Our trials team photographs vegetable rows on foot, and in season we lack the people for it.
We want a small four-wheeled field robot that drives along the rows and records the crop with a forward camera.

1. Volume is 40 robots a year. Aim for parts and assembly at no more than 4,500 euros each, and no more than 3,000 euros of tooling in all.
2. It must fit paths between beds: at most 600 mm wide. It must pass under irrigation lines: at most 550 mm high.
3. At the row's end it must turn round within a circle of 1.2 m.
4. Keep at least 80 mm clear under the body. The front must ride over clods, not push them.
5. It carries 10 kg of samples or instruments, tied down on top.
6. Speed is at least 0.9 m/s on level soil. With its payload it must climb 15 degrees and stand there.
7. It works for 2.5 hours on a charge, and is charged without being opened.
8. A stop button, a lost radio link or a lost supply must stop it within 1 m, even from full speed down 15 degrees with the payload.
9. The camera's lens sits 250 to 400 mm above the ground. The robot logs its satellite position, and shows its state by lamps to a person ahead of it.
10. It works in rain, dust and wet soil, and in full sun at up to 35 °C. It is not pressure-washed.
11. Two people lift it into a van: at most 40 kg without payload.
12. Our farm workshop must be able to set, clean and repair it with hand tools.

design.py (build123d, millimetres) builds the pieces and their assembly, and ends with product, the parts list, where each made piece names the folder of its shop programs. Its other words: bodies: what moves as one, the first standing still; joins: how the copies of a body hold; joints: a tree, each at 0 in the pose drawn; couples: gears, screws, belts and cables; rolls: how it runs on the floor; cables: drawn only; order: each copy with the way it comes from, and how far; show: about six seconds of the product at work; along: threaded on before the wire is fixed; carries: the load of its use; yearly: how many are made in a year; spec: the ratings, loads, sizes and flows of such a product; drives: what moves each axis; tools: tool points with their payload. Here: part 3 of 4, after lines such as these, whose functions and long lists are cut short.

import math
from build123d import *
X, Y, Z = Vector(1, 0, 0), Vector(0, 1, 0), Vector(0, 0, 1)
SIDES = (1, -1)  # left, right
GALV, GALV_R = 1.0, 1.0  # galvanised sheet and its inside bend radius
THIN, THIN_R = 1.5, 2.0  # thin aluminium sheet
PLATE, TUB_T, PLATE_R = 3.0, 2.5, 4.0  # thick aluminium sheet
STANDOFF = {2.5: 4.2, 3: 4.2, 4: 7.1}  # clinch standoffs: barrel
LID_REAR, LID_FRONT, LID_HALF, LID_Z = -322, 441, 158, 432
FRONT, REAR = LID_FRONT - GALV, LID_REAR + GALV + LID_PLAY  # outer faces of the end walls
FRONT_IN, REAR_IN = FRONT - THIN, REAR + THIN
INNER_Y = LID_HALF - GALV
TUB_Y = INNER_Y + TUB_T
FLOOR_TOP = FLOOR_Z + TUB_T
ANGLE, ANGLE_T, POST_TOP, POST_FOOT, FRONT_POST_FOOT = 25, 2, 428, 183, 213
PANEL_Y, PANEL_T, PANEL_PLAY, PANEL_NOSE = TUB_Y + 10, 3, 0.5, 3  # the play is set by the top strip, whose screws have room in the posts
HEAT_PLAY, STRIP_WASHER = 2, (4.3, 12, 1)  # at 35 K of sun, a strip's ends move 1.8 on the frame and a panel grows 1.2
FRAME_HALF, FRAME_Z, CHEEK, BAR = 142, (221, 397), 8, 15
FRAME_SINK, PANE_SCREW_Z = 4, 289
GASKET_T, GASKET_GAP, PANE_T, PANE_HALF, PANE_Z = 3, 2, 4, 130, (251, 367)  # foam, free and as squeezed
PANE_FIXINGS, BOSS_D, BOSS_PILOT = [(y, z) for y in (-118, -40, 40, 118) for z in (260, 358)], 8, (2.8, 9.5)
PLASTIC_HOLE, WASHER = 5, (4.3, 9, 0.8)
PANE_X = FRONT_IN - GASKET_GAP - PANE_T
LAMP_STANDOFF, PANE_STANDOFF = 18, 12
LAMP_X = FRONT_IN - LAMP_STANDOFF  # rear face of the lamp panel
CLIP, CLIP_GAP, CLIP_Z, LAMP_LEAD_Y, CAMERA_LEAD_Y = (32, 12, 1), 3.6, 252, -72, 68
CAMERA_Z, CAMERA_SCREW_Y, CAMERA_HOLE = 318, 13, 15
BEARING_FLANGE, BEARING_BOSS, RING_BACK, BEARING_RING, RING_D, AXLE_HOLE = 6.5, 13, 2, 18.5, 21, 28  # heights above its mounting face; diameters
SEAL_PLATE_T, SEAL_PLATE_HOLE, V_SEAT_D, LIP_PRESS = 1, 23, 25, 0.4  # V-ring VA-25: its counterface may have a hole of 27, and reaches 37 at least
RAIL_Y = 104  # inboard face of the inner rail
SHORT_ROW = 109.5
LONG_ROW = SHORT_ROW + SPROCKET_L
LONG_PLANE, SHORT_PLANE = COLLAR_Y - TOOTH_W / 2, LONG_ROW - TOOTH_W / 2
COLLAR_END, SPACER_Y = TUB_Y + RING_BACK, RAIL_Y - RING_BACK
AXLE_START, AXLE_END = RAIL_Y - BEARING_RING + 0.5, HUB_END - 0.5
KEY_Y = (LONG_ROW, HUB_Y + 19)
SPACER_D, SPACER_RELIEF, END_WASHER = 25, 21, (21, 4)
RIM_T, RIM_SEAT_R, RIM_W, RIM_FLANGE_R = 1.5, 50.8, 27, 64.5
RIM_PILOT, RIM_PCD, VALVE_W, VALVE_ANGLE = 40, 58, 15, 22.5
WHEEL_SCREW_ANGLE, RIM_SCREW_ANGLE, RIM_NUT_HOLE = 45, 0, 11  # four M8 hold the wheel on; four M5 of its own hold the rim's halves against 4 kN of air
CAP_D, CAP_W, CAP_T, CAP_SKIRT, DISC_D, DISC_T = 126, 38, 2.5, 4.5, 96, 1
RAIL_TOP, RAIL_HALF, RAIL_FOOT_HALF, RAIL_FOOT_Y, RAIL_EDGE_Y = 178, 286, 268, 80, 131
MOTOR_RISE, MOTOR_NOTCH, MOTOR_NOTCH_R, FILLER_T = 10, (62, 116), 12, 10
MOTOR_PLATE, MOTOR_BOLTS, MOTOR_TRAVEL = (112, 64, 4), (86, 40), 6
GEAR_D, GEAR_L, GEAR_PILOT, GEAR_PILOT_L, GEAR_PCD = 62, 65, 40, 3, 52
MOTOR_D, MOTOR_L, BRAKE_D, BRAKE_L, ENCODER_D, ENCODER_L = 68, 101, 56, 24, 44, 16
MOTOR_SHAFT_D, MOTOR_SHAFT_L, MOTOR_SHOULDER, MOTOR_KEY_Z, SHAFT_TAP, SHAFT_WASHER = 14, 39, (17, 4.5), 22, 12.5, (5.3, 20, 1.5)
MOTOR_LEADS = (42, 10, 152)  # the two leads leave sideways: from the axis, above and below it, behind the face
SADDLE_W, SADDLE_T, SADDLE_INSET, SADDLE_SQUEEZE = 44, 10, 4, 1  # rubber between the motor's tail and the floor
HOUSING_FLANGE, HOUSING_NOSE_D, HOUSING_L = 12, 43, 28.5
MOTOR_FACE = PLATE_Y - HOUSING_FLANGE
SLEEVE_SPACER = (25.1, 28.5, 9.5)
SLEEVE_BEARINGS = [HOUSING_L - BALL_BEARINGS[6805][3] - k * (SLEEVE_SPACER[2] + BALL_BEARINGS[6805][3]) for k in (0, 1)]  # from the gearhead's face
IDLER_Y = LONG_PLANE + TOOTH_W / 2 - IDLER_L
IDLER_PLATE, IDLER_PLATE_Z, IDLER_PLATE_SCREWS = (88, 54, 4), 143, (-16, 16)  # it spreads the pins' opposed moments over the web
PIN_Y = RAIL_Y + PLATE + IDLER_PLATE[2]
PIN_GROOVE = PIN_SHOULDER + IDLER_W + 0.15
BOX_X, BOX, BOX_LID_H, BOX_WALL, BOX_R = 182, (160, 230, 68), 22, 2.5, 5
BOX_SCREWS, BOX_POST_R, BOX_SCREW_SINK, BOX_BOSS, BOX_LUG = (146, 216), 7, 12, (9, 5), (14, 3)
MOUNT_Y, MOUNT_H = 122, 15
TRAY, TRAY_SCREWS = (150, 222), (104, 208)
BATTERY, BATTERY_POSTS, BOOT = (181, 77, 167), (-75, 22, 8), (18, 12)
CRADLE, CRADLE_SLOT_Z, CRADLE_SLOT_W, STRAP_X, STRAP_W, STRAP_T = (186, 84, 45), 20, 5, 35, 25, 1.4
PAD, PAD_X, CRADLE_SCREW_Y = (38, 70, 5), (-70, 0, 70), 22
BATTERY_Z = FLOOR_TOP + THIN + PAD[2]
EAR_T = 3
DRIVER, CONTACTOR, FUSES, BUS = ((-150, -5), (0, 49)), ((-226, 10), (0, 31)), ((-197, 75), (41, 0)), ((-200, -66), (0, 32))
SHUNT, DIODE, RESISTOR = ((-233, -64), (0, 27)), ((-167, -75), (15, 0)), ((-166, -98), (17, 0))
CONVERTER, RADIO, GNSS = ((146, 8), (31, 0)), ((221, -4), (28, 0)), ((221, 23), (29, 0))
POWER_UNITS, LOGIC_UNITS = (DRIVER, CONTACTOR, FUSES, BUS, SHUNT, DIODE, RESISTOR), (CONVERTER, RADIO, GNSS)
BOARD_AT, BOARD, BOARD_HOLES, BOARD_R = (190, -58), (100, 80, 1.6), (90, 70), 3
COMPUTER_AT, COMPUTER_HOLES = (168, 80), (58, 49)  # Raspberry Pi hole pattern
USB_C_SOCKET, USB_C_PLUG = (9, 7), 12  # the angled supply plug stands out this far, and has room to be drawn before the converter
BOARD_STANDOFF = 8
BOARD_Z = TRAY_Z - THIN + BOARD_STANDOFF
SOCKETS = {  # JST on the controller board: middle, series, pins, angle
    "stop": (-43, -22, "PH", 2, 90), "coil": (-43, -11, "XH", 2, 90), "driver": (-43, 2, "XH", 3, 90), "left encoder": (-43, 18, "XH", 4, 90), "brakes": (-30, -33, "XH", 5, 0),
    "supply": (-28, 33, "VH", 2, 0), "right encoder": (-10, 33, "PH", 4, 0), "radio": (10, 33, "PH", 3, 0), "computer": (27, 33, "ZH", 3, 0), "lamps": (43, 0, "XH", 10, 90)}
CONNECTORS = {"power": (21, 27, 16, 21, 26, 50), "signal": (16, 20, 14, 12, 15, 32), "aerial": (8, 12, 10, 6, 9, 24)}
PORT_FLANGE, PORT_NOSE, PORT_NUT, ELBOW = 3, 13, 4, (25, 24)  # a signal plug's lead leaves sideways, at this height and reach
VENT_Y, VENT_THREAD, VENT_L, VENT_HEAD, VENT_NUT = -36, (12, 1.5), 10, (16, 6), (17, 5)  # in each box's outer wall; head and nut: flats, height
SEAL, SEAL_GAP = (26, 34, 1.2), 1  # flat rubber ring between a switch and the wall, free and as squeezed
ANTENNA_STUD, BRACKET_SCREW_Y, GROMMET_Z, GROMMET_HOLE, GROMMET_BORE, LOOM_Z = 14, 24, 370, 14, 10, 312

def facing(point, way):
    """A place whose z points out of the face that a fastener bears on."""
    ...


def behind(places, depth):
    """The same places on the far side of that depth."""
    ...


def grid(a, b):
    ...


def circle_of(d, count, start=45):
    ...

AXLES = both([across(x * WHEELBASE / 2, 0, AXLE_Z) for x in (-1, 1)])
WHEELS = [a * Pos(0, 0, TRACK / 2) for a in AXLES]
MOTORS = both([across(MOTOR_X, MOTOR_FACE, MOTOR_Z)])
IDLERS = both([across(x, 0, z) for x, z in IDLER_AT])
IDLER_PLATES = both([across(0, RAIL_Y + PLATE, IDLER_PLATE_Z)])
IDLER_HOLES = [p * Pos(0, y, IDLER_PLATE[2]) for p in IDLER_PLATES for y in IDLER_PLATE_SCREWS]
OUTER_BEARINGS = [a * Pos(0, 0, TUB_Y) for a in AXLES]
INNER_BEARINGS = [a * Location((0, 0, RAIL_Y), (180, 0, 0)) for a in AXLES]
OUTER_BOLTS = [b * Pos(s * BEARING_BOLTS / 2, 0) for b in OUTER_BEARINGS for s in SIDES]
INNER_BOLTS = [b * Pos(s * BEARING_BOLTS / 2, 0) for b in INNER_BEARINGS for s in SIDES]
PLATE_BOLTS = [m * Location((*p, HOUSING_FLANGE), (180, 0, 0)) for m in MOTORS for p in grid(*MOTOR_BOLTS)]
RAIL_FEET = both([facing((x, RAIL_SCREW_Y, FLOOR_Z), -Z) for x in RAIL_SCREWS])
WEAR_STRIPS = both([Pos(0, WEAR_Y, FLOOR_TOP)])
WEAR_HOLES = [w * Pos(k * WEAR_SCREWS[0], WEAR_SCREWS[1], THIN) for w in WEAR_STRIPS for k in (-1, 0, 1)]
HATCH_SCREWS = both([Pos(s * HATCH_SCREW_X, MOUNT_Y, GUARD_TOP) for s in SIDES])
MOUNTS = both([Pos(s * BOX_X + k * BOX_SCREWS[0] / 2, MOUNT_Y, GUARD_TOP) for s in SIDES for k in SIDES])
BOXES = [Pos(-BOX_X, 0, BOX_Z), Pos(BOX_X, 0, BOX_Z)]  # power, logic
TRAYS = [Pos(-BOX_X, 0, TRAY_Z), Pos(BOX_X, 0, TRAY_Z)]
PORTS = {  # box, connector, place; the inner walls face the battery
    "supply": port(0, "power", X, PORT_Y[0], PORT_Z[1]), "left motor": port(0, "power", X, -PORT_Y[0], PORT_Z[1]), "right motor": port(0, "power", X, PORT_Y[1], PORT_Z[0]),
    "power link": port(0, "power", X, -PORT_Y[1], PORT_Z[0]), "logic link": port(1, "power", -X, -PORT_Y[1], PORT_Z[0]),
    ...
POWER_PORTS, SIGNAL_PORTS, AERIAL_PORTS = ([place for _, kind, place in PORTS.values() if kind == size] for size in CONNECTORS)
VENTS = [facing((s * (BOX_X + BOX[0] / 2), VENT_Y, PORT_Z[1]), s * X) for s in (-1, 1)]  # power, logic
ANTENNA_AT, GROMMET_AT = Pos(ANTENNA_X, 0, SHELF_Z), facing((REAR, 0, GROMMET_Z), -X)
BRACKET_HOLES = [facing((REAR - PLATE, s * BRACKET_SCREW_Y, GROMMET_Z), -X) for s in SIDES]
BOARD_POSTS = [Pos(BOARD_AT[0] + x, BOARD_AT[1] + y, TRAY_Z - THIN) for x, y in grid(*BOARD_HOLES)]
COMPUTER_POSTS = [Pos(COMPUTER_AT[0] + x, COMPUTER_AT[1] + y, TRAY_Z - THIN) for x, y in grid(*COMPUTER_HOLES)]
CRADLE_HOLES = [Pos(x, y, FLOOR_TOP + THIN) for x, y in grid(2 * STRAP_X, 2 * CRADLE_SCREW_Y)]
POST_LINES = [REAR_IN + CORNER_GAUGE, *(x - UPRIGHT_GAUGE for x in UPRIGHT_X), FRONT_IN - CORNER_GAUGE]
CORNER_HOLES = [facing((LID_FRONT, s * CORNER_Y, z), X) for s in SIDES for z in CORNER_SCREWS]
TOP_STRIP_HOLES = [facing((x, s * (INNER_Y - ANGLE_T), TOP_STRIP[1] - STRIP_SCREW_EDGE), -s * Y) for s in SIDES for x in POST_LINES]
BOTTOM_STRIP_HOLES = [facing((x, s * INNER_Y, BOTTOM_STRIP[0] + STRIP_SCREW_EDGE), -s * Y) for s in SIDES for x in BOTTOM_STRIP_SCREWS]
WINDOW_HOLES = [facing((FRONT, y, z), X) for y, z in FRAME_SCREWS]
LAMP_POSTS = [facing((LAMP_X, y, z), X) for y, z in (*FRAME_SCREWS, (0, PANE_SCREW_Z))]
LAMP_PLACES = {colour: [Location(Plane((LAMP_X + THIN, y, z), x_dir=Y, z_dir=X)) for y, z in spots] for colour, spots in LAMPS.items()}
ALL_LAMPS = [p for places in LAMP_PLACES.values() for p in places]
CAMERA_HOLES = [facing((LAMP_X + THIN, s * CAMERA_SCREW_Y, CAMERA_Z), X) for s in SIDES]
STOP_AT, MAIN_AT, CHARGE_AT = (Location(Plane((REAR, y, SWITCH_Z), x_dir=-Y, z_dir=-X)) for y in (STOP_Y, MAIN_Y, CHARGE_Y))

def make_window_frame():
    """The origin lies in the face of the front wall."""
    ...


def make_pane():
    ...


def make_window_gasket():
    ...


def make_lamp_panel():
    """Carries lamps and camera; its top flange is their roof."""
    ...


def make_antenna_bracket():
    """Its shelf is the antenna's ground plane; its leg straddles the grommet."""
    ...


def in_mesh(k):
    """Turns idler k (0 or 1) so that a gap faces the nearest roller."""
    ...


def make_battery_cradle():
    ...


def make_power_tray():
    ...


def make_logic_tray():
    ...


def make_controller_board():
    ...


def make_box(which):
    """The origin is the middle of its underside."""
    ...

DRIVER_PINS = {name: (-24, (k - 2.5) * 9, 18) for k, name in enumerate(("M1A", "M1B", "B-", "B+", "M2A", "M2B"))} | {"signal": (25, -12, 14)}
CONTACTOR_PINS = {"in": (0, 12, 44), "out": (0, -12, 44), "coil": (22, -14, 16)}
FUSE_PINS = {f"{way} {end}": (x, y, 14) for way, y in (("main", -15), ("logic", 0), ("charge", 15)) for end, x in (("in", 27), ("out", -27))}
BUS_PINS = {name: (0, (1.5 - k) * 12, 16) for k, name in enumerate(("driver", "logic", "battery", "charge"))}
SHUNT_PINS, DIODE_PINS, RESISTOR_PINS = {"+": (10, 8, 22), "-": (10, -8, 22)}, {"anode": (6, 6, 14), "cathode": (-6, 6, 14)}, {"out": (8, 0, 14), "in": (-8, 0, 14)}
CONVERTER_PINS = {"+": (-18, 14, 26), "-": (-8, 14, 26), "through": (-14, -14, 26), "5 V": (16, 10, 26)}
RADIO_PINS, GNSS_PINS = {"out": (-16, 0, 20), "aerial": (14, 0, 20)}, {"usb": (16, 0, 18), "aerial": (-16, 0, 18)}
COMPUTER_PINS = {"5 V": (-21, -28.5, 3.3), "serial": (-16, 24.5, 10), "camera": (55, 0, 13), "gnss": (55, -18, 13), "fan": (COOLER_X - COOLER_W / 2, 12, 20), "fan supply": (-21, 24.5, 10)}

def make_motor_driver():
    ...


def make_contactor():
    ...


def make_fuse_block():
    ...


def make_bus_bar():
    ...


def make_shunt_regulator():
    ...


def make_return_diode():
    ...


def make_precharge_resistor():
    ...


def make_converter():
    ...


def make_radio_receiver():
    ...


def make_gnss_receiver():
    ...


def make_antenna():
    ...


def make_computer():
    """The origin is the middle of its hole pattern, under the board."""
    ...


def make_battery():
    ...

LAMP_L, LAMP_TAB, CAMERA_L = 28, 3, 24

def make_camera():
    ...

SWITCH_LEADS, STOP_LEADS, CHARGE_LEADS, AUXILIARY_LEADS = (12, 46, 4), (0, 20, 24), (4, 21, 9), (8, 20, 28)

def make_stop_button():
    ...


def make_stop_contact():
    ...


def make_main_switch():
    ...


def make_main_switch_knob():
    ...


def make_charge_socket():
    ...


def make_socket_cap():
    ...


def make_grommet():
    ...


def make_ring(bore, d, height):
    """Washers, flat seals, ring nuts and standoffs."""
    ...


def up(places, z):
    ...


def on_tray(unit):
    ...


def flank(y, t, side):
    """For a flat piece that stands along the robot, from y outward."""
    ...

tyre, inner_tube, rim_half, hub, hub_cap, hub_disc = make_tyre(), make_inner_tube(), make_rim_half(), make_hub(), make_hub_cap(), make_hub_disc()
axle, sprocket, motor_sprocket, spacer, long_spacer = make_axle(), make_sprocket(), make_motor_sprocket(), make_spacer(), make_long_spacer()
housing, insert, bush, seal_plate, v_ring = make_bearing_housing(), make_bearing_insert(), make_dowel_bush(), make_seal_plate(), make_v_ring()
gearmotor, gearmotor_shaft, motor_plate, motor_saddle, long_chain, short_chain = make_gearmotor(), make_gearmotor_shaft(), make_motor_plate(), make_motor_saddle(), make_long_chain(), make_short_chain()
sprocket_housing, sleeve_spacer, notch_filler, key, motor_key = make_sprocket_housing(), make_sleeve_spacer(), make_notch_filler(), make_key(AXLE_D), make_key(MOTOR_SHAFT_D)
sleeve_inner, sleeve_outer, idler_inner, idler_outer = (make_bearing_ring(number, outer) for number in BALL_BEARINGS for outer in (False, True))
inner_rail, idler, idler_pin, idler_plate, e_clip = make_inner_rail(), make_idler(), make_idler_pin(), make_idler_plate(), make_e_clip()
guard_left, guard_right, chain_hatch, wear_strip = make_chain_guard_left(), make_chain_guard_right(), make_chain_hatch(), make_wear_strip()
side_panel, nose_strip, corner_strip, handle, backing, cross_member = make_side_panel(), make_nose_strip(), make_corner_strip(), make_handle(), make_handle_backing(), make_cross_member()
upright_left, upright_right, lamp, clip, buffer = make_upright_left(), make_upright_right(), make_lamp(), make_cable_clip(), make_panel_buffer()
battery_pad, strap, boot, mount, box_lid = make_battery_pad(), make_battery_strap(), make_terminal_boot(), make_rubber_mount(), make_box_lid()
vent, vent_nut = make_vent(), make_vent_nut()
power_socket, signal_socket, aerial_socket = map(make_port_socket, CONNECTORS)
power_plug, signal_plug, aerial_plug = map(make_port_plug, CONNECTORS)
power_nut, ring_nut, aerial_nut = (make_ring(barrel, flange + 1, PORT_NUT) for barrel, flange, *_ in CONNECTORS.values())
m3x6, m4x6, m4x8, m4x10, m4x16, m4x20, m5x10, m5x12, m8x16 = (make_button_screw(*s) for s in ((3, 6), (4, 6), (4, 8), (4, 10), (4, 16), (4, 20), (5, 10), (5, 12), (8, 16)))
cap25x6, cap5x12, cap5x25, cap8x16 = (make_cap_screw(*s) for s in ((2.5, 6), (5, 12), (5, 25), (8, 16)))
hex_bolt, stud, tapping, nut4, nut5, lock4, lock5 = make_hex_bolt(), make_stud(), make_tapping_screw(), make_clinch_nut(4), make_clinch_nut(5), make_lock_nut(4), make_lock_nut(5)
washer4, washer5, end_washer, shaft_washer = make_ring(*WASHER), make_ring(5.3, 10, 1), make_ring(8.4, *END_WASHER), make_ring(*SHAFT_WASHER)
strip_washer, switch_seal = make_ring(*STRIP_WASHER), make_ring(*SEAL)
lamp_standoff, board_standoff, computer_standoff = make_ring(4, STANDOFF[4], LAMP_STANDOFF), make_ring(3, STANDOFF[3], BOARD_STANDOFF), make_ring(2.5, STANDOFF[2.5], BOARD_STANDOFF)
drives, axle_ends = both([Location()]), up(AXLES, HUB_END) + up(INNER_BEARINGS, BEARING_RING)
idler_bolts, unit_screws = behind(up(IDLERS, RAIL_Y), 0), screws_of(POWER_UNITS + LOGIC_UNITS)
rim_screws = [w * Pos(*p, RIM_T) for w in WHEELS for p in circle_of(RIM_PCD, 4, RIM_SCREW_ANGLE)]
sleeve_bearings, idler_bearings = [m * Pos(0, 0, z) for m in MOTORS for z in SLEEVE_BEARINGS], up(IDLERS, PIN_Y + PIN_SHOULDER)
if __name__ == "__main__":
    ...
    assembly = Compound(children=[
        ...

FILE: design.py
        *[p * strip_washer for p in TOP_STRIP_HOLES],  # Strip washer
        *[p * tapping for p in up(TOP_STRIP_HOLES, STRIP_WASHER[2]) + BOTTOM_STRIP_HOLES],  # Strip screw
        *[flank(TUB_Y, PANEL_Y - TUB_Y, s) * nose_strip for s in SIDES],  # Nose strip
        *[Location(Plane((FRONT + GALV * (s < 0), 0, 0), x_dir=s * Y, z_dir=s * X)) * corner_strip for s in SIDES],  # Corner strip
        *[p * m4x10 for p in CORNER_HOLES],  # Corner screw
        *[p * nut4 for p in behind(CORNER_HOLES, GALV + THIN + ANGLE_T)],  # Corner nut
        Pos(FRONT, 0, 0) * make_window_frame(),  # Window frame-1
        Location(Plane.YZ.offset(FRONT_IN - (GASKET_T + GASKET_GAP) / 2)) * make_window_gasket(),  # Window gasket-1
        Location(Plane.YZ.offset(PANE_X)) * make_pane(),  # Pane-1
        Location() * make_lamp_panel(),  # Lamp panel-1
        *[facing((PANE_X, y, z), -X) * tapping for y, z in PANE_FIXINGS],  # Glazing screw
        *[p * lamp_standoff for p in LAMP_POSTS[:-1]],  # Lamp standoff
        *[p * m4x20 for p in up(WINDOW_HOLES, BAR - FRAME_SINK)],  # Window screw
        LAMP_POSTS[-1] * make_ring(4, STANDOFF[4], PANE_STANDOFF),  # Pane standoff-1
        LAMP_POSTS[-1] * Pos(0, 0, PANE_STANDOFF + PANE_T) * washer4,  # Pane washer-1
        LAMP_POSTS[-1] * Pos(0, 0, PANE_STANDOFF + PANE_T + WASHER[2]) * m4x10,  # Pane screw-1
        *[Location(Plane((LAMP_X, y, CLIP_Z), x_dir=Y, z_dir=-X)) * clip for y in (LAMP_LEAD_Y, CAMERA_LEAD_Y)],  # Cable clip
        Location(Plane((POST_LINES[1], INNER_Y, LOOM_Z), x_dir=-Z, z_dir=Y)) * clip,  # Cable clip-3
        *[p * lamp for p in LAMP_PLACES["red"]],  # Red lamp
        *[p * lamp for p in LAMP_PLACES["yellow"]],  # Yellow lamp
        *[p * lamp for p in LAMP_PLACES["green"]],  # Green lamp
        *[p * ring_nut for p in behind(ALL_LAMPS + [CHARGE_AT], THIN) + behind([ANTENNA_AT], PLATE)],  # Panel nut
        Location(Plane((LAMP_X, 0, CAMERA_Z), x_dir=Y, z_dir=X)) * make_camera(),  # Camera-1
        *[p * m3x6 for p in CAMERA_HOLES],  # Camera screw
        *[p * tyre for p in WHEELS],  # Tyre
        *[p * Rot(0, 0, VALVE_ANGLE) * inner_tube for p in WHEELS],  # Inner tube
        *[p * rim_half for p in WHEELS + behind(WHEELS, 0)],  # Rim half
        *[p * m5x12 for p in rim_screws],  # Rim screw
        *[p * lock5 for p in behind(rim_screws, 2 * RIM_T)],  # Rim nut
        *[p * hub for p in up(WHEELS, -RIM_T)],  # Hub
        *[w * Pos(*p, RIM_T) * cap8x16 for w in WHEELS for p in circle_of(RIM_PCD, 4, WHEEL_SCREW_ANGLE)],  # Wheel screw
        *[p * hub_cap for p in up(WHEELS, CAP_W)],  # Hub cap
        *[p * hub_disc for p in up(WHEELS, CAP_W)],  # Hub disc
        *[p * axle for p in up(AXLES, AXLE_START)],  # Axle
        *[p * key for y in KEY_Y for p in up(AXLES, y)],  # Key
        *[p * end_washer for p in axle_ends],  # End washer
        *[p * m8x16 for p in up(axle_ends, END_WASHER[1])],  # End screw
        *[p * sprocket for p in up(AXLES, LONG_ROW) + up(AXLES[::2], SHORT_ROW)],  # Sprocket
        *[p * spacer for p in up(AXLES[::2], SPACER_Y)],  # Spacer
        *[p * long_spacer for p in up(AXLES[1::2], SPACER_Y)],  # Long spacer
        *[p * housing for p in OUTER_BEARINGS + INNER_BEARINGS],  # Bearing housing
        *[p * insert for p in OUTER_BEARINGS + INNER_BEARINGS],  # Bearing insert
        *[p * stud for p in up(OUTER_BOLTS, -TUB_T) + up(INNER_BOLTS, -PLATE)],  # Bearing stud
        *[p * bush for p in up(OUTER_BOLTS + INNER_BOLTS, BEARING_FLANGE)],  # Dowel bush
        *[p * seal_plate for p in up(OUTER_BEARINGS, BEARING_BOSS)],  # Seal plate
        *[p * lock5 for p in up(OUTER_BOLTS, BEARING_BOSS + SEAL_PLATE_T) + up(INNER_BOLTS, BEARING_BOSS)],  # Bearing nut
        *[p * v_ring for p in up(OUTER_BEARINGS, BEARING_BOSS + SEAL_PLATE_T - LIP_PRESS)],  # V ring
        *[p * inner_rail for p in drives],  # Inner rail
        *[p * washer5 for p in RAIL_FEET],  # Rail washer
        *[p * m5x10 for p in up(RAIL_FEET, 1)],  # Rail screw
        *[p * nut5 for p in behind(RAIL_FEET, TUB_T + PLATE)],  # Rail nut
        *[p * wear_strip for p in WEAR_STRIPS],  # Wear strip
        *[p * m4x10 for p in WEAR_HOLES],  # Wear screw
        *[p * lock4 for p in behind(WEAR_HOLES, TUB_T + THIN)],  # Wear nut
        *[p * gearmotor for p in MOTORS],  # Gearmotor
        *[p * gearmotor_shaft for p in MOTORS],  # Gearmotor shaft

        *[p * notch_filler for p in up(MOTORS, -GEAR_L - MOTOR_L - BRAKE_L - FILLER_T)],  # Notch filler
        *[p * motor_saddle for p in up(MOTORS, SADDLE_INSET - GEAR_L - MOTOR_L)],  # Motor saddle
        *[p * motor_key for p in up(MOTORS, MOTOR_KEY_Z)],  # Motor key
        *[p * motor_sprocket for p in up(MOTORS, MOTOR_SHOULDER[1])],  # Motor sprocket
        *[p * sleeve_inner for p in sleeve_bearings],  # Sleeve bearing inner
        *[p * sleeve_outer for p in sleeve_bearings],  # Sleeve bearing outer
        *[p * sleeve_spacer for p in up(MOTORS, SLEEVE_BEARINGS[0] - SLEEVE_SPACER[2])],  # Sleeve spacer
        *[p * shaft_washer for p in up(MOTORS, LONG_ROW - MOTOR_FACE)],  # Shaft washer
        *[p * m5x12 for p in up(MOTORS, LONG_ROW - MOTOR_FACE + SHAFT_WASHER[2])],  # Shaft screw
        *[p * sprocket_housing for p in MOTORS],  # Sprocket housing
        *[p * motor_plate for p in up(MOTORS, HOUSING_FLANGE)],  # Motor plate
        *[m * Pos(*p, RAIL_Y - MOTOR_FACE) * cap5x25 for m in MOTORS for p in circle_of(GEAR_PCD, 4)],  # Gearhead screw
        *[p * washer5 for p in PLATE_BOLTS],  # Plate washer
        *[p * cap5x12 for p in up(PLATE_BOLTS, 1)],  # Plate screw
        *[p * nut5 for p in behind(PLATE_BOLTS, MOTOR_PLATE[2] + PLATE)],  # Plate nut
        *[p * long_chain for p in up(AXLES[::2], LONG_PLANE)],  # Long chain
        *[p * short_chain for p in up(AXLES[::2], SHORT_PLANE)],  # Short chain
        *[p * idler_plate for p in IDLER_PLATES],  # Idler plate
        *[p * m4x16 for p in IDLER_HOLES],  # Idler plate screw
        *[p * lock4 for p in behind(IDLER_HOLES, PLATE + IDLER_PLATE[2])],  # Idler plate nut
        *[p * idler_pin for p in up(IDLERS, PIN_Y)],  # Idler pin
        *[p * in_mesh(k % 2) * idler for k, p in enumerate(up(IDLERS, IDLER_Y))],  # Idler
        *[p * idler_inner for p in idler_bearings],  # Idler bearing inner
        *[p * idler_outer for p in idler_bearings],  # Idler bearing outer
        *[p * e_clip for p in up(IDLERS, PIN_Y + PIN_GROOVE + 0.025)],  # Idler clip
        *[p * end_washer for p in idler_bolts],  # Idler washer
        *[p * hex_bolt for p in up(idler_bolts, END_WASHER[1])],  # Idler screw
        *[p * guard_left for p in drives],  # Chain guard left
        *[p * guard_right for p in drives],  # Chain guard right
        *[p * nut4 for p in behind(MOUNTS, THIN + PLATE)],  # Guard nut
        *[p * Pos(0, MOUNT_Y, RAIL_TOP) * chain_hatch for p in drives],  # Chain hatch
        *[p * m4x8 for p in HATCH_SCREWS],  # Hatch screw
        *[p * nut4 for p in behind(HATCH_SCREWS, THIN + PLATE)],  # Hatch nut
        *[p * mount for p in MOUNTS],  # Rubber mount
        BOXES[0] * make_box(0),  # Power box-1
        BOXES[1] * make_box(1),  # Logic box-1
        *[p * washer4 for p in up(MOUNTS, MOUNT_H + BOX_LUG[1])],  # Box washer
        *[p * lock4 for p in up(MOUNTS, MOUNT_H + BOX_LUG[1] + WASHER[2])],  # Box nut
        *[p * box_lid for p in up(BOXES, BOX[2])],  # Box lid
        *[b * Pos(*p, BOX[2] + BOX_LID_H - BOX_SCREW_SINK) * m4x20 for b in BOXES for p in grid(*BOX_SCREWS)],  # Box screw
        *[p * power_socket for p in POWER_PORTS[:3]],  # Power socket
        *[p * power_plug for p in POWER_PORTS[:3]],  # Power plug
        *[p * power_socket for p in POWER_PORTS[3:]],  # Link socket
        *[p * power_plug for p in POWER_PORTS[3:]],  # Link plug
        *[p * power_nut for p in behind(POWER_PORTS, BOX_WALL)],  # Power nut
        *[p * signal_socket for p in SIGNAL_PORTS],  # Signal socket
        *[p * signal_plug for p in SIGNAL_PORTS],  # Signal plug
        *[p * ring_nut for p in behind(SIGNAL_PORTS, BOX_WALL)],  # Signal nut
        *[p * aerial_socket for p in AERIAL_PORTS],  # Aerial socket
        *[p * aerial_plug for p in AERIAL_PORTS],  # Aerial plug
        *[p * aerial_nut for p in behind(AERIAL_PORTS, BOX_WALL)],  # Aerial nut
        *[p * vent for p in VENTS],  # Vent
        *[p * vent_nut for p in behind(VENTS, BOX_WALL)],  # Vent nut
        TRAYS[0] * make_power_tray(),  # Power tray-1
        TRAYS[1] * make_logic_tray(),  # Logic tray-1
        *[t * Pos(*p) * m4x6 for t in TRAYS for p in grid(*TRAY_SCREWS)],  # Tray screw
        on_tray(DRIVER) * make_motor_driver(),  # Motor driver-1
        on_tray(CONTACTOR) * make_contactor(),  # Contactor-1
        on_tray(FUSES) * make_fuse_block(),  # Fuse block-1
        on_tray(BUS) * make_bus_bar(),  # Bus bar-1
        on_tray(SHUNT) * make_shunt_regulator(),  # Shunt regulator-1
        on_tray(DIODE) * make_return_diode(),  # Return diode-1
        on_tray(RESISTOR) * make_precharge_resistor(),  # Precharge resistor-1
        on_tray(CONVERTER) * make_converter(),  # Converter-1
        on_tray(RADIO) * make_radio_receiver(),  # Radio receiver-1
        on_tray(GNSS) * make_gnss_receiver(),  # GNSS receiver-1
        *[p * m4x8 for p in up(unit_screws, EAR_T)],  # Unit screw
        *[p * nut4 for p in behind(unit_screws, THIN)],  # Unit nut
        Pos(*BOARD_AT, BOARD_Z) * make_controller_board(),  # Controller board-1
        *[p * board_standoff for p in BOARD_POSTS],  # Board standoff
        *[p * m3x6 for p in up(BOARD_POSTS, BOARD_STANDOFF + BOARD[2])],  # Board screw
        Pos(*COMPUTER_AT, BOARD_Z) * make_computer(),  # Computer-1
        *[p * computer_standoff for p in COMPUTER_POSTS],  # Computer standoff
        *[p * cap25x6 for p in up(COMPUTER_POSTS, BOARD_STANDOFF + BOARD[2])],  # Computer screw
        Pos(0, 0, FLOOR_TOP) * make_battery_cradle(),  # Battery cradle-1
        *[p * m4x10 for p in CRADLE_HOLES],  # Cradle screw
        *[p * lock4 for p in behind(CRADLE_HOLES, TUB_T + THIN)],  # Cradle nut
        *[Pos(x, 0, FLOOR_TOP + THIN) * battery_pad for x in PAD_X],  # Battery pad
        Pos(0, 0, BATTERY_Z) * make_battery(),  # Battery-1
        *[Pos(s * STRAP_X, 0, BATTERY_Z) * strap for s in SIDES],  # Battery strap
        *[Pos(BATTERY_POSTS[0], s * BATTERY_POSTS[1], BATTERY_Z + BATTERY[2]) * boot for s in SIDES],  # Terminal boot
        Location() * make_antenna_bracket(),  # Antenna bracket-1
        *[p * m4x10 for p in BRACKET_HOLES],  # Bracket screw
        *[p * lock4 for p in behind(BRACKET_HOLES, PLATE + THIN)],  # Bracket nut
        ANTENNA_AT * make_antenna(),  # Antenna-1
        GROMMET_AT * make_grommet(),  # Grommet-1
        STOP_AT * make_stop_button(),  # Stop button-1
        STOP_AT * make_stop_contact(),  # Stop contact-1
        MAIN_AT * make_main_switch(),  # Main switch-1
        MAIN_AT * make_main_switch_knob(),  # Main switch knob-1
        *[p * switch_seal for p in up([STOP_AT, MAIN_AT], -THIN - (SEAL[2] + SEAL_GAP) / 2)],  # Switch seal
        CHARGE_AT * make_charge_socket(),  # Charge socket-1
        CHARGE_AT * make_socket_cap(),  # Socket cap-1
    ])


# ---- Harness

def tip(place, point):
    return (place * Pos(*point)).position


def pin(unit, pins, name):
    return tip(on_tray(unit), pins[name])


def socket(name):
    x, y = SOCKETS[name][:2]
    return Vector(BOARD_AT[0] + x, BOARD_AT[1] + y, BOARD_Z + BOARD[2])


def inside(name, y=0, z=0):
    """A contact at the back of a box's socket, that far from its axis."""
    _, kind, place = PORTS[name]
    return tip(place, (0, 0, -CONNECTORS[kind][2])) + Vector(0, y, z)


def outside(name, *shift):
    """Where a lead leaves that socket's plug."""
    _, kind, place = PORTS[name]
    return tip(place, (0, ELBOW[1], ELBOW[0]) if kind == "signal" else (0, 0, CONNECTORS[kind][5])) + Vector(*shift)


def computer_pin(name):
    return Vector(*COMPUTER_AT, BOARD_Z) + Vector(COMPUTER_PINS[name])


def motor_lead(motor, side):
    """side 1: motor and brake; -1: encoder."""
    reach, apart, back = MOTOR_LEADS
    return tip(MOTORS[motor], (reach, side * apart, -back))


def battery_post(side):
    x, y, height = BATTERY_POSTS
    return Vector(x + 6, side * y, BATTERY_Z + BATTERY[2] + height - 3)


def moved(p, x=None, y=None, z=None):
    return Vector(*(old if new is None else new for old, new in zip(p, (x, y, z))))


def cable(d, colour, *corners):
    """Straight runs between the corners, with bends of a little over three diameters' radius."""
    corners = [Vector(c) for c in corners]
    ways = [(b - a).normalized() for a, b in zip(corners, corners[1:])]
    points = [(corners[0], ways[0])]
    for corner, before, after in zip(corners[1:], ways, ways[1:]):
        lead = 3.2 * d * math.tan(math.radians(before.get_angle(after)) / 2)
        points += [(corner - before * lead, before), (corner + after * lead, after)]
    points.append((corners[-1], ways[-1]))
    return {"d": d, "finish": f"{colour} rubber", "through": [["body", list(p), list(w)] for p, w in points]}


def arch(d, colour, start, rise, *way, fall=None):
    """Up from one terminal to the height rise, along the way, and down to the terminal at its end."""
    return cable(d, colour, start, moved(start, z=rise), *way[:-1], moved(way[-1], z=fall or rise), way[-1])


def down(d, colour, contact, terminal, *way):
    """From a high socket's contact along the way, and down to a terminal."""
    return cable(d, colour, contact, *((*p, contact.Z) for p in way), moved(terminal, z=contact.Z), terminal)


def over(d, colour, contact, x, rise, terminal, *way):
    """From a socket's contact to x, up to the height rise, along the way, and down to a terminal."""
    return cable(d, colour, contact, moved(contact, x=x), moved(contact, x=x, z=rise), *((*p, rise) for p in way), moved(terminal, z=rise), terminal)


def through_clip(start, y, z, x):
    """Forward to the lamp panel, up through its clip at y to the height z, and back to x."""
    held = LAMP_X - CLIP[2] - CLIP_GAP / 2
    return [start, moved(start, x=held, y=y), (held, y, z), (x, y, z)]


def along_side(z):
    """From the rear wall along the left side, through the clip on the upright, to the battery's bay."""
    return [(x, INNER_Y + CLIP[2] + CLIP_GAP / 2, z) for x in (-250, -60)]


MAIN_WIRE, MOTOR_WIRE, LIGHT_WIRE, THIN_WIRE = 4.4, 3.6, 2.4, 1.5  # 4, 2.5, 0.75 and 0.25 mm2
SIGNAL_LEAD, HEAVY_LEAD, COAX = 3.4, 8, 2.8  # multicore; 2 x 2.5 and 2 x 0.5 mm2, or nine of 0.75; RG174


def power_box_wiring():
    driver, contactor, fuses, bus, shunt, diode, resistor = (lambda name, u=u, p=p: pin(u, p, name) for u, p in zip(
        POWER_UNITS, (DRIVER_PINS, CONTACTOR_PINS, FUSE_PINS, BUS_PINS, SHUNT_PINS, DIODE_PINS, RESISTOR_PINS)))

    live, brakes, left_brake, right_brake = contactor("in") - 4 * Z, inside("power link", 4, 4), inside("left motor", 0, -4), inside("right motor", -4, 4)
    return [
        down(MAIN_WIRE, "red", inside("supply", 3, -3), fuses("main in")),
        down(MAIN_WIRE, "red", inside("supply", 3, 3), fuses("main out")),
        cable(MAIN_WIRE, "red", inside("supply", -3, 3), inside("supply", -3, 3) - 30 * X, live + 20 * X, live + 4 * X),
        arch(MAIN_WIRE, "red", contactor("out"), 263, driver("B+")),
        down(MAIN_WIRE, "black", inside("supply", -3, -3), bus("battery"), (-136, 54), (-150, -36)),
        arch(MAIN_WIRE, "black", bus("driver"), 237, driver("B-")),
        down(MOTOR_WIRE, "yellow", inside("left motor", -3, 3), driver("M1A"), (-140, -60)),
        down(MOTOR_WIRE, "blue", inside("left motor", 3, 3), driver("M1B"), (-136, -54)),
        over(MOTOR_WIRE, "yellow", inside("right motor", -3, -3), -138, 256, driver("M2A")),
        over(MOTOR_WIRE, "blue", inside("right motor", 3, -3), -142, 261, driver("M2B")),
        cable(MOTOR_WIRE, "red", live + 4 * Y, live + 22 * Y, moved(fuses("logic in"), z=238), fuses("logic in")),
        arch(MOTOR_WIRE, "red", fuses("charge in"), 232, fuses("main in") + 3 * X),
        over(LIGHT_WIRE, "red", inside("power link", -4, -4), -142, 276, fuses("logic out")),
        over(LIGHT_WIRE, "black", inside("power link", 0, -4), -138, 236, bus("logic")),
        over(SIGNAL_LEAD, "grey", inside("power link", 4, 0), -131, 270, driver("signal")),
        over(SIGNAL_LEAD, "grey", inside("power link", -4, 2), -135, 258, contactor("coil")),
        cable(LIGHT_WIRE, "white", brakes, brakes - 10 * X, moved(left_brake, x=brakes.X - 10, y=brakes.Y + 8), left_brake),
        cable(LIGHT_WIRE, "white", left_brake - 3 * Y, left_brake + Vector(-12, -3, -8), moved(right_brake, x=right_brake.X - 12, y=70, z=234), right_brake),
        down(LIGHT_WIRE, "red", inside("charge", 2), fuses("charge out"), (-239, 2), (-239, 70)),
        down(LIGHT_WIRE, "black", inside("charge", -2), bus("charge"), (-239, -2), (-239, -60)),
        arch(MOTOR_WIRE, "red", diode("cathode"), 270, contactor("in")),
        arch(MOTOR_WIRE, "red", diode("anode"), 236, driver("B+") + 3 * X),
        arch(THIN_WIRE, "red", resistor("in"), 225, diode("cathode") - 3 * Y),
        arch(THIN_WIRE, "red", resistor("out"), 225, diode("anode") - 3 * Y),
        cable(MOTOR_WIRE, "red", shunt("+"), moved(shunt("+"), z=live.Z), contactor("out") - 4 * (Y + Z)),
        arch(MOTOR_WIRE, "black", shunt("-"), 240, bus("driver") - 3 * X)]


def logic_box_wiring():
    converter = lambda name: pin(CONVERTER, CONVERTER_PINS, name)
    radio, gnss = (lambda name, u=u, p=p: pin(u, p, name) for u, p in ((RADIO, RADIO_PINS), (GNSS, GNSS_PINS)))
    fan, header, plug = computer_pin("fan"), computer_pin("fan supply"), computer_pin("5 V") - USB_C_PLUG * Y

    return [
        over(LIGHT_WIRE, "red", inside("logic link", 5, -4), 130, 262, converter("+")),
        over(LIGHT_WIRE, "black", inside("logic link", 2, -4), 126, 258, converter("-")),
        over(SIGNAL_LEAD, "grey", inside("logic link", 5, 2), 130, 250, socket("driver")),
        over(SIGNAL_LEAD, "grey", inside("logic link", -1, 2), 130, 246, socket("coil")),
        over(SIGNAL_LEAD, "white", inside("logic link", -5, 0), 130, 244, socket("brakes")),
        over(SIGNAL_LEAD, "grey", inside("stop"), 128, 274, socket("stop")),
        down(SIGNAL_LEAD, "grey", inside("left encoder"), socket("left encoder")),
        over(SIGNAL_LEAD, "grey", inside("right encoder"), 128, 268, socket("right encoder")),
        down(SIGNAL_LEAD, "grey", inside("lamps"), socket("lamps")),
        arch(SIGNAL_LEAD, "black", converter("through"), 242, socket("supply")),
        cable(SIGNAL_LEAD, "black", converter("5 V"), moved(converter("5 V"), z=242), moved(plug, z=242), plug, computer_pin("5 V")),
        arch(LIGHT_WIRE, "grey", radio("out"), 234, socket("radio")),
        arch(LIGHT_WIRE, "grey", computer_pin("serial"), 254, socket("computer")),
        cable(SIGNAL_LEAD, "black", gnss("usb"), moved(gnss("usb"), z=246), (250, 50, 246), moved(computer_pin("gnss"), x=250), computer_pin("gnss")),
        cable(SIGNAL_LEAD, "black", computer_pin("camera"), computer_pin("camera") + 10 * X, inside("camera") - 10 * X, inside("camera")),
        down(COAX, "black", inside("gnss"), gnss("aerial"), (150, 66)),
        over(COAX, "black", inside("radio"), 124, 238, radio("aerial"), (138, 109), (200, 109)),
        down(THIN_WIRE, "grey", fan, header, (fan.X - 9, fan.Y), (fan.X - 9, header.Y))]


def outer_wiring():
    switch_in, switch_out = (tip(MAIN_AT, (s * SWITCH_LEADS[0], -SWITCH_LEADS[2], -SWITCH_LEADS[1])) for s in (-1, 1))
    toward_box, toward_button = (tip(MAIN_AT, (s * AUXILIARY_LEADS[0], -AUXILIARY_LEADS[2], -AUXILIARY_LEADS[1])) for s in (-1, 1))
    stop, camera = tip(STOP_AT, (0, -STOP_LEADS[2], -STOP_LEADS[1])), Vector(LAMP_X - CAMERA_L, 0, CAMERA_Z)
    left, right, left_encoder, right_encoder = motor_lead(0, 1), motor_lead(1, 1), motor_lead(0, -1), motor_lead(1, -1)
    link, aerial = outside("power link"), ANTENNA_AT.position - ANTENNA_STUD * Z
    leads = [
        cable(HEAVY_LEAD, "black", left, moved(left, x=-22), moved(outside("left motor"), x=-22), outside("left motor")),
        cable(HEAVY_LEAD, "black", right, moved(right, x=-22), moved(outside("right motor"), x=-22), outside("right motor")),
        cable(HEAVY_LEAD, "grey", link, *(moved(link, x=x, z=link.Z + rise) for x, rise in ((-42, 0), (-14, 18), (14, 18), (42, 0))), outside("logic link")),
        cable(SIGNAL_LEAD, "grey", left_encoder, left_encoder + 20 * X, (-50, -74, left_encoder.Z), (20, -74, left_encoder.Z), moved(outside("left encoder"), z=left_encoder.Z), outside("left encoder")),
        cable(SIGNAL_LEAD, "grey", right_encoder, moved(outside("right encoder"), z=right_encoder.Z), outside("right encoder")),
        cable(SIGNAL_LEAD, "grey", stop, moved(stop, z=302), moved(stop, y=30, z=302), toward_button - 8 * Y, toward_button),
        cable(SIGNAL_LEAD, "grey", toward_box, toward_box + 18 * Y, *along_side(LOOM_Z + 6), moved(outside("stop"), z=LOOM_Z + 6), outside("stop")),
        cable(SIGNAL_LEAD, "black", outside("camera"), *through_clip(outside("camera", 0, 0, -14), CAMERA_LEAD_Y, 280, 365), moved(camera, x=365), camera)]
    for side, colour, x in ((1, "red", -20), (-1, "black", -12)):
        post, end = battery_post(side), outside("supply", 0, 3 * side, -3)
        leads.append(cable(MAIN_WIRE, colour, post, moved(post, x=x), moved(end, x=x, z=post.Z), moved(end, x=x), end))
    for side, stud in zip(SIDES, (switch_in, switch_out)):
        start = outside("supply", 0, 3 * side, 3)
        leads.append(cable(MAIN_WIRE, "red", start, moved(start, x=-37), moved(start, x=-37, z=300), moved(stud, z=300), stud))
    for side, colour in zip(SIDES, ("red", "black")):
        start, end = outside("charge", 0, 2 * side, 0), tip(CHARGE_AT, (-side * CHARGE_LEADS[0], -1.5, -CHARGE_LEADS[1]))
        leads.append(cable(LIGHT_WIRE, colour, start, moved(start, z=305), moved(end, z=320), end))
    for side, name, z in ((-1, "gnss", LOOM_Z), (1, "radio", LOOM_Z - 5)):
        start, end = aerial + 1.6 * side * Y, outside(name)
        leads.append(cable(COAX, "black", start, moved(start, z=GROMMET_Z), moved(start, x=-296 - 4 * side, z=GROMMET_Z), (-290 - 4 * side, 90, GROMMET_Z), (-290 - 4 * side, 130, z - 4), *along_side(z), end - 24 * X, end))
    lamps = sorted(ALL_LAMPS, key=lambda p: (round(p.position.Y), p.position.Z))
    for k, (colour, end) in enumerate((colour, tip(p, (s * LAMP_TAB, 0, -LAMP_L))) for p in lamps for colour, s in (("red", -1), ("black", 1))):
        start, x = outside("lamps", 0.8 * (-1) ** k, 0.8 * (k - 4.5), 0), 384 - 3 * k
        leads.append(cable(THIN_WIRE, colour, start, *through_clip(moved(start, z=208 + 0.8 * (-1) ** k), LAMP_LEAD_Y + 2.5 * (k - 4.5), 268, x), moved(end, x=x), end))
    return leads


def harness():
    return power_box_wiring() + logic_box_wiring() + outer_wiring()


# ---- Product

def copies(name, *numbers):
    return [f"{name}-{k}" for k in numbers]


def series(name, first, count):
    return copies(name, *range(first, first + count))


def put(names, way, travel):
    return {"put": names, "from": list(way), "travel": travel}


def moves(names, *path):
    return {"put": names, "path": [list(v) for v in path]}


def group(name, steps, way=None, travel=0, path=None):
    return [{"group": name, "steps": steps}, moves([f"@{name}"], *path) if path else put([f"@{name}"], way, travel)]


def made(name, material, finish, **more):
    return {name: {"folder": name.lower().replace(" ", "_"), "material": material, "finish": finish, **more}}


def bought(what, *names, **more):
    return {name: {"bought": what, **more} for name in names}


def locking(what, *names):
    """Plated screws with a nylon patch on the thread, DIN 267-28."""
    return bought(f"{what} with locking patch", *names, finish="zinc steel")


def thread(d, pitch, start, end, male=False):
    return {"male": male, "d": d, "pitch": pitch, "from": list(start), "to": list(end)}


def connector(name, kind, what, grams):
    """A sealed socket and its plug."""
    barrel, _, depth, nose, _, _ = CONNECTORS[kind]
    coupling = (nose, 1, (0, 0, PORT_FLANGE + 1), (0, 0, PORT_NOSE))
    return (bought(f"panel socket, {what}", f"{name} socket", finish="black plastic", grams=grams[0], threads=[thread(barrel, 1, (0, 0, 0), (0, 0, -depth), True), thread(*coupling, True)])
            | bought(f"cable plug, {what}", f"{name} plug", finish="black plastic", grams=grams[1], threads=[thread(*coupling)]))


def ring_nuts(kind, *names, **more):
    barrel = CONNECTORS[kind][0]
    return bought(f"ring nut M{barrel} x 1", *names, threads=[thread(barrel, 1, (0, 0, 0), (0, 0, PORT_NUT))], **more)


WHEEL_NAMES, SIDE_NAMES = ("rear left wheel", "front left wheel", "front right wheel", "rear right wheel"), ("left", "right")
IDLER_NAMES = [f"{side} {which} idler" for side in SIDE_NAMES for which in ("upper", "lower")]
OUTWARD = (Y, -Y)  # of the left and the right side


def axle_stack(k):
    """What slides onto axle k (1 to 4) behind its long-chain sprocket."""
    return [f"Sprocket-{4 + (k + 1) // 2}", f"Spacer-{(k + 1) // 2}"] if k % 2 else [f"Long spacer-{k // 2}"]


def wheel_body(k):
    return [*(f"{name}-{k}" for name in ("Axle", "Tyre", "Inner tube", "Hub", "Hub cap", "Hub disc", "Sprocket", "V ring")), *axle_stack(k),
            *(c for name in ("Rim half", "Key", "End washer", "End screw", "Bearing insert") for c in copies(name, k, k + 4)),
            *(c for name in ("Wheel screw", "Rim screw", "Rim nut") for c in series(name, 4 * k - 3, 4))]


def chain_step(chain):
    return {"put": [chain], "in_place": "wound"}  # fed round its sprockets and closed by a joining link


def rings(name, k):
    return [f"{name} bearing {ring}-{k}" for ring in ("inner", "outer")]


def drive_order(n):
    """Drive module n (1 left, 2 right) is built aside, lowered into the tub, and pushed out until its axles pass the wall."""
    out, pair = OUTWARD[n - 1], (2 * n - 1, 2 * n)
    steps = [{"put": [f"Inner rail-{n}"]}, put(series("Bearing stud", 4 * n + 5, 4) + series("Plate nut", 4 * n - 3, 4) + [f"Idler plate-{n}"], out, 28), put(copies("Idler plate screw", *pair), out, 18), put(copies("Idler plate nut", *pair), -out, 12),
             put(series("Guard nut", 4 * n - 3, 4) + copies("Hatch nut", *pair), -Z, 5), put(series("Rail nut", 5 * n - 4, 5), Z, 5)]
    for k in pair:
        stack = [{"put": [f"Axle-{k}"]}, put([f"Key-{k}"], X * out.Y, 10), *(put([c], -out, 62) for c in [f"Sprocket-{k}", *axle_stack(k)])]
        idler = [{"put": [f"Idler-{k}"]}, put(rings("Idler", k), out, 8), put([f"Idler pin-{k}"], -out, 16), put([f"Idler clip-{k}"], -X * out.Y, 16)]
        steps += [put([f"Bearing housing-{k + 4}", f"Bearing insert-{k + 4}"], -out, 25), *(put(series(name, 2 * k + 7, 2), -out, 25) for name in ("Dowel bush", "Bearing nut")),
                  *group(f"axle {k}", stack, out, 30), put([f"End washer-{k + 4}"], -out, 10), put([f"End screw-{k + 4}"], -out, 20),
                  *group(f"idler {k}", idler, out, 20), put([f"Idler washer-{k}"], -out, 5), put([f"Idler screw-{k}"], -out, 28)]
    steps.append(chain_step(f"Long chain-{n}"))
    return [*group(f"drive {n}", steps, path=[2 * Z, -85 * out, 170 * Z]), put(series("Rail washer", 5 * n - 4, 5), -Z, 5), put(series("Rail screw", 5 * n - 4, 5), -Z, 12)]


def motor_order(n):
    out = OUTWARD[n - 1]
    sleeve = [{"put": [f"Motor sprocket-{n}"]}, put(rings("Sleeve", 2 * n - 1), -out, 26), put([f"Sleeve spacer-{n}"], -out, 20), put(rings("Sleeve", 2 * n), -out, 10)]
    motor = [{"put": [f"Gearmotor-{n}", f"Gearmotor shaft-{n}"]}, put([f"Notch filler-{n}"], -out, 18), put([f"Motor saddle-{n}"], -Z, 12),
             put([f"Motor key-{n}"], X * out.Y, 10), put([f"Sprocket housing-{n}"], out, 42), put([f"Motor plate-{n}"], out, 30),
             put(series("Gearhead screw", 4 * n - 3, 4), out, 28), *group(f"sleeve {n}", sleeve, out, 38), put([f"Shaft washer-{n}"], out, 5), put([f"Shaft screw-{n}"], out, 14)]
    steps = []
    for k in (2 * n - 1, 2 * n):
        steps += [put([f"Bearing housing-{k}", f"Bearing insert-{k}"], out, 82), put(series("Dowel bush", 2 * k - 1, 2), out, 25), put([f"Seal plate-{k}"], out, 70), put(series("Bearing nut", 2 * k - 1, 2), out, 12)]
    return [*steps, *group(f"motor {n}", motor, Z, 150), put(series("Plate washer", 4 * n - 3, 4), -out, 5), put(series("Plate screw", 4 * n - 3, 4), -out, 15), chain_step(f"Short chain-{n}")]


PORT_NAMES = [*((f"Power socket-{k}", f"Power nut-{k}", f"Power plug-{k}") for k in (1, 2, 3)), *((f"Link socket-{k}", f"Power nut-{k + 3}", f"Link plug-{k}") for k in (1, 2)),
              *((f"{kind} socket-{k}", f"{kind} nut-{k}", f"{kind} plug-{k}") for kind, ports in (("Signal", SIGNAL_PORTS), ("Aerial", AERIAL_PORTS)) for k in range(1, len(ports) + 1))]


def box_order(which, tray):
    """A box is filled, wired and shut on the bench, and goes in as a unit on four nuts; then it is plugged in."""
    name, first, outer = ("Power", "Logic")[which], 4 * which + 1, (-X, X)[which]
    ports = [(names, tip(place, Z) - place.position, CONNECTORS[kind][2]) for names, (owner, kind, place) in zip(PORT_NAMES, PORTS.values()) if owner == which]
    steps = [{"put": [f"{name} box-1"]}, *group(f"{name.lower()} tray", tray, Z, 65), put(series("Tray screw", first, 4), Z, 10),
             *(step for (socket_name, nut, _), out, depth in ports for step in (put([socket_name], out, depth + 2), moves([nut], -max(12, depth - 2) * out, 70 * Z))),
             put([f"Vent-{which + 1}"], outer, VENT_L + 2), moves([f"Vent nut-{which + 1}"], -VENT_L * outer, 70 * Z),
             put([f"Box lid-{which + 1}"], Z, 10), put(series("Box screw", first, 4), Z, 32)]
    mounts = [k for k, p in enumerate(MOUNTS, 1) if (p.position.X > 0) == which]
    return [*group(f"{name.lower()} box", steps, path=[20 * Z, 45 * (1 - which) * X + 5 * Z, 230 * Z]), put(copies("Box washer", *mounts), Z, 10), put(copies("Box nut", *mounts), Z, 10),
            *(moves([plug], 12 * out, 55 * Z, 90 * X, 200 * Z) if which == 0 and out.X < 0 else put([plug], out, 12) for (_, _, plug), out, _ in ports)]


def post_order(n):
    out, side = OUTWARD[n - 1], SIDE_NAMES[n - 1]
    lid_nuts = [series("Lid nut", 6 * n - 5 + first, count) for first, count in ((0, 1), (1, 2), (3, 2), (5, 1))]
    end_nuts = [[], [f"Cross nut-{2 * n - 1}"], [f"Cross nut-{2 * n}"], series("Corner nut", 4 * n - 3, 4)]
    steps = []
    for post, side_nuts, cross_nuts in zip([f"Rear post {side}-1", *copies(f"Upright {side}", 1, 2), f"Front post {side}-1"], lid_nuts, end_nuts):
        steps += group(post.lower(), [{"put": [post]}, put(side_nuts, -out, 4), *([put(cross_nuts, -X, 4)] if cross_nuts else [])], Z, 70)
    return [*steps, put(series("Post screw", 8 * n - 7, 8), out, 12), put(series("Post nut", 8 * n - 7, 8), -out, 12), put([f"Top strip {side}-1"], out, 10), put(series("Strip washer", 4 * n - 3, 4), -out, 5), put(series("Strip screw", 4 * n - 3, 4), -out, 15)]


def wheel_order(k):
    out, first = OUTWARD[(k - 1) // 2], 4 * k - 3
    wheel = [{"put": [f"Tyre-{k}", f"Inner tube-{k}"]}, put([f"Rim half-{k}"], out, 45), put([f"Rim half-{k + 4}"], -out, 45), put(series("Rim screw", first, 4), out, 15), put(series("Rim nut", first, 4), -out, 12),
             put([f"Hub-{k}"], -out, 70), put(series("Wheel screw", first, 4), out, 18), put([f"V ring-{k}"], -out, 8)]
    return [put([f"Key-{k + 4}"], X * out.Y, 10), *group(f"wheel {k}", wheel, out, 70), put([f"End washer-{k}"], out, 10), put([f"End screw-{k}"], out, 20),
            *group(f"cap {k}", [{"put": [f"Hub cap-{k}"]}, put([f"Hub disc-{k}"], out, 5)], out, 40)]

def assembly_order():
    lamps = ["Red lamp-1", "Red lamp-2", "Yellow lamp-1", "Green lamp-1", "Green lamp-2"]
    rear_wall = [{"put": ["Rear wall-1"]}, put(["Stop button-1", "Charge socket-1", "Grommet-1", "Antenna bracket-1"], -X, 30), put(series("Bracket screw", 1, 2), -X, 12), put(series("Bracket nut", 1, 2), X, 12),
                 put(["Antenna-1"], Z, 16), put(["Panel nut-7"], -Z, 12), put(series("Switch seal", 1, 2) + series("Panel buffer", 1, 2), X, 20),
                 put(["Stop contact-1", "Main switch-1", "Panel nut-6"], X, 30), put(["Main switch knob-1", "Socket cap-1"], -X, 15)]
    lamp_panel = [{"put": ["Lamp panel-1"]}, put(series("Lamp standoff", 1, 4) + ["Pane standoff-1"], -X, 20), put(lamps, X, 32),
                  put(series("Panel nut", 1, 5) + series("Cable clip", 1, 2) + ["Camera-1"], -X, 30), put(series("Camera screw", 1, 2), X, 10)]
    front_wall = [{"put": ["Front wall-1"]}, put(["Lid nut-13", "Window gasket-1"], -X, 5), put(["Window frame-1"], X, 10), put(["Pane-1"], -X, 5), put(series("Glazing screw", 1, 8), -X, 15),
                  *group("lamp panel", lamp_panel, -X, 10), put(["Pane washer-1"], X, 15), put(series("Window screw", 1, 4) + ["Pane screw-1"], X, 28)]
    power_tray = [{"put": ["Power tray-1"]}, put(series("Unit nut", 1, 14), -Z, 5),
                  put(["Motor driver-1", "Contactor-1", "Fuse block-1", "Bus bar-1", "Shunt regulator-1", "Return diode-1", "Precharge resistor-1"], Z, 10), put(series("Unit screw", 1, 14), Z, 10)]
    logic_tray = [{"put": ["Logic tray-1"]}, put(series("Unit nut", 15, 6) + series("Board standoff", 1, 4) + series("Computer standoff", 1, 4), -Z, 10),
                  put(["Converter-1", "Radio receiver-1", "GNSS receiver-1", "Controller board-1", "Computer-1"], Z, 10),
                  put(series("Unit screw", 15, 6) + series("Board screw", 1, 4) + series("Computer screw", 1, 4), Z, 10)]
    lid = [{"put": ["Lid-1"]}, put(series("Handle backing", 1, 2), -Z, 10), put(series("Handle", 1, 2), Z, 10), put(series("Handle screw", 1, 4), -Z, 14), put(["Lens-1"], (X + Z).normalized(), 12)]
    steps = [{"put": ["Tub-1"]}, put(series("Wear strip", 1, 2), Z, 5), put(series("Wear screw", 1, 6), Z, 12), put(series("Wear nut", 1, 6), -Z, 12)]
    for n, out in enumerate(OUTWARD, 1):
        steps += [put(series("Bearing stud", 4 * n - 3, 4), -out, 28), put([f"Bottom strip {SIDE_NAMES[n - 1]}-1"], out, 10), put(series("Strip screw", 4 * n + 5, 4), -out, 15), put([f"Nose strip-{n}"], out, 10)]
    steps += [*drive_order(1), *drive_order(2), *motor_order(1), *motor_order(2),
              put(["Battery cradle-1"], Z, 160), put(series("Cradle screw", 1, 4), Z, 12), put(series("Cradle nut", 1, 4), -Z, 12), put(series("Battery pad", 1, 3), Z, 50),
              *post_order(1), *post_order(2), put(["Cable clip-3"], Y, 8),
              *(moves(guards, Z, -26 * out, 260 * Z) for guards, out in zip((["Chain guard left-1", "Chain guard right-2"], ["Chain guard left-2", "Chain guard right-1"]), OUTWARD)),
              *group("rear wall", rear_wall, -X, 75), put(series("Wall screw", 4, 3), -Z, 12), moves(series("Wall nut", 4, 3), 30 * Z, 70 * X, 330 * Z), put(series("Rear screw", 1, 6), -X, 12), put(series("Rear nut", 1, 6), X, 12),
              *group("front wall", front_wall, X, 70), put(series("Wall screw", 1, 3), -Z, 12), put(series("Wall nut", 1, 3), Z, 12),
              put(series("Rubber mount", 1, 8), Z, 15), *box_order(0, power_tray), *box_order(1, logic_tray),
              put(["Battery-1"], Z, 330), {"put": series("Battery strap", 1, 2), "in_place": "threaded"}, put(series("Terminal boot", 1, 2), Z, 12),
              put(series("Chain hatch", 1, 2), Z, 260), put(series("Hatch screw", 1, 4), Z, 10),
              put(series("Cross member", 1, 2), Z, 25), put(series("Cross screw", 1, 4), X, 35),
              put(series("Side panel", 1, 2), X, LID_FRONT - LID_REAR), put(series("Corner strip", 1, 2), X, 5), put(series("Corner screw", 1, 8), X, 12)]
    for k in range(1, 5):
        steps += wheel_order(k)
    return [*steps, *group("lid", lid, Z, 55), put(series("Lid screw", 1, 6), Y, 10), put(series("Lid screw", 7, 6), -Y, 10), put(["Lid screw-13"], X, 10)]


def joins():
    pressed = [("Bearing stud", 1, 8, "Tub-1"), ("Lid nut", 13, 1, "Front wall-1"), ("Lamp standoff", 1, 4, "Lamp panel-1"), ("Pane standoff", 1, 1, "Lamp panel-1"), ("Unit nut", 1, 14, "Power tray-1"),
               ("Unit nut", 15, 6, "Logic tray-1"), ("Board standoff", 1, 4, "Logic tray-1"), ("Computer standoff", 1, 4, "Logic tray-1")]
    for n, side in enumerate(SIDE_NAMES, 1):
        rail, front, rear, first, second = f"Inner rail-{n}", f"Front post {side}-1", f"Rear post {side}-1", *copies(f"Upright {side}", 1, 2)
        pressed += [("Bearing stud", 4 * n + 5, 4, rail), ("Plate nut", 4 * n - 3, 4, rail), ("Rail nut", 5 * n - 4, 5, rail), ("Guard nut", 4 * n - 3, 4, rail), ("Hatch nut", 2 * n - 1, 2, rail),
                    ("Lid nut", 6 * n - 5, 1, rear), ("Lid nut", 6 * n - 4, 2, first), ("Lid nut", 6 * n - 2, 2, second), ("Lid nut", 6 * n, 1, front),
                    ("Cross nut", 2 * n - 1, 1, first), ("Cross nut", 2 * n, 1, second), ("Corner nut", 4 * n - 3, 4, front)]
    return [*([c, sheet, "press"] for name, first, count, sheet in pressed for c in series(name, first, count)),
            *([f"Sleeve bearing inner-{k}", f"Motor sprocket-{(k + 1) // 2}", "press"] for k in range(1, 5)), *([f"Idler bearing outer-{k}", f"Idler-{k}", "press"] for k in range(1, 5)),
            *([f"V ring-{k}", f"Hub-{k}", "press"] for k in range(1, 5)), ["Socket cap-1", "Charge socket-1", "press"], *([c, "Battery-1", "press"] for c in series("Terminal boot", 1, 2)),  # rubber, stretched on
            *([f"Hub cap-{k}", f"Hub-{k}", "snap"] for k in range(1, 5)),
            *([f"Hub disc-{k}", f"Hub cap-{k}", "glue"] for k in range(1, 5)),  # transfer tape
            *([c, "Tub-1", "glue"] for c in series("Nose strip", 1, 2)), *([c, "Rear wall-1", "glue"] for c in series("Panel buffer", 1, 2)), *([c, "Battery cradle-1", "glue"] for c in series("Battery pad", 1, 3)),
            *([f"{name}-{n}", f"Gearmotor-{n}", "glue"] for name in ("Notch filler", "Motor saddle") for n in (1, 2)),
            ["Window gasket-1", "Front wall-1", "glue"], *([c, "Lamp panel-1", "glue"] for c in series("Cable clip", 1, 2)), ["Cable clip-3", "Upright left-1", "glue"],  # self-adhesive
            *([c, "Lid-1", "glue"] for c in ["Lens-1", *series("Handle backing", 1, 2)]),
            ["Grommet-1", "Rear wall-1", "snap"],
            *([c, other, "tie"] for c in series("Battery strap", 1, 2) for other in ("Battery-1", "Battery cradle-1"))]  # hook and loop, drawn tight


SHEET, SECTION, BAR_STOCK, GALVANISED = "aluminium 5052-H32", "aluminium 6063-T6", "aluminium 6061-T6", "galvanised steel DX51D"
MEDIUM, STAINLESS = "steel C45", "stainless steel 303"
WHEEL_UNIT, BEARING_UNIT = "pneumatic wheel 3.00-4, 260 x 85: tyre, tube and split steel rim", "flange bearing unit KFL002, 15 mm, sealed, self-aligning"
GEARMOTOR = "planetary gearmotor 24 V 150 W, 40:1, 75 rpm, 13 N m rated, 25 N m peak, IP54, with spring-applied brake 0.4 N m, 24 V 7 W, and magnetic encoder"
BOX_UNIT = "polycarbonate enclosure 230 x 160 x 90, IP66, with lugs, brass inserts and sealed lid, drilled to order"
STOP_UNIT, MAIN_UNIT = "emergency stop button 22 mm, latching, normally closed, 24 V 3 A, IP65", "battery main switch 48 V 100 A with auxiliary contact, IP65"
BARREL = [thread(16, 1, (0, 0, 0), (0, 0, -14), True)]
INSERTS = [*(thread(4, 0.7, (*p, BOX[2]), (*p, BOX[2] - 12)) for p in grid(*BOX_SCREWS)), *(thread(4, 0.7, (*p, BOX_WALL + BOX_BOSS[1]), (*p, BOX_WALL - 0.5)) for p in grid(*TRAY_SCREWS))]
MOTOR_RATED, MOTOR_PEAK, CHAIN_EFFICIENCY, WHEEL_RPM, PAYLOAD_KG = 13, 25, 0.96, 75, 10

product = {
    "name": "Four-wheeled agricultural field robot",
    "yearly": 40,
    "pieces": {
        **made("Lid", GALVANISED, "zinc steel"), **made("Corner strip", GALVANISED, "zinc steel"), **made("Handle", "stainless steel 304", "stainless steel"), **made("Lens", "resin", "#d03a28 plastic"),
        **{k: v for name in ("Tub", "Front wall", "Rear wall", "Inner rail", "Motor plate", "Chain guard left", "Chain guard right", "Chain hatch", "Idler plate", "Battery cradle", "Power tray", "Logic tray", "Antenna bracket") for k, v in made(name, SHEET, "aluminium").items()},
        **{k: v for side in SIDE_NAMES for name in ("Rear post", "Upright", "Front post") for k, v in made(f"{name} {side}", SECTION, "aluminium").items()},
        **{k: v for side in SIDE_NAMES for name in ("Top strip", "Bottom strip") for k, v in made(f"{name} {side}", "HDPE", "black plastic").items()},
        **made("Cross member", SECTION, "aluminium"), **made("Side panel", "acrylic", "white plastic"), **made("Nose strip", "foam", "black rubber"), **made("Panel buffer", "foam", "white rubber"),
        **made("Window frame", "PA12", "white paint"), **made("Window gasket", "foam", "black rubber"), **made("Pane", "acrylic", "#1c2550 clear"), **made("Lamp panel", SHEET, "#14161f paint"),
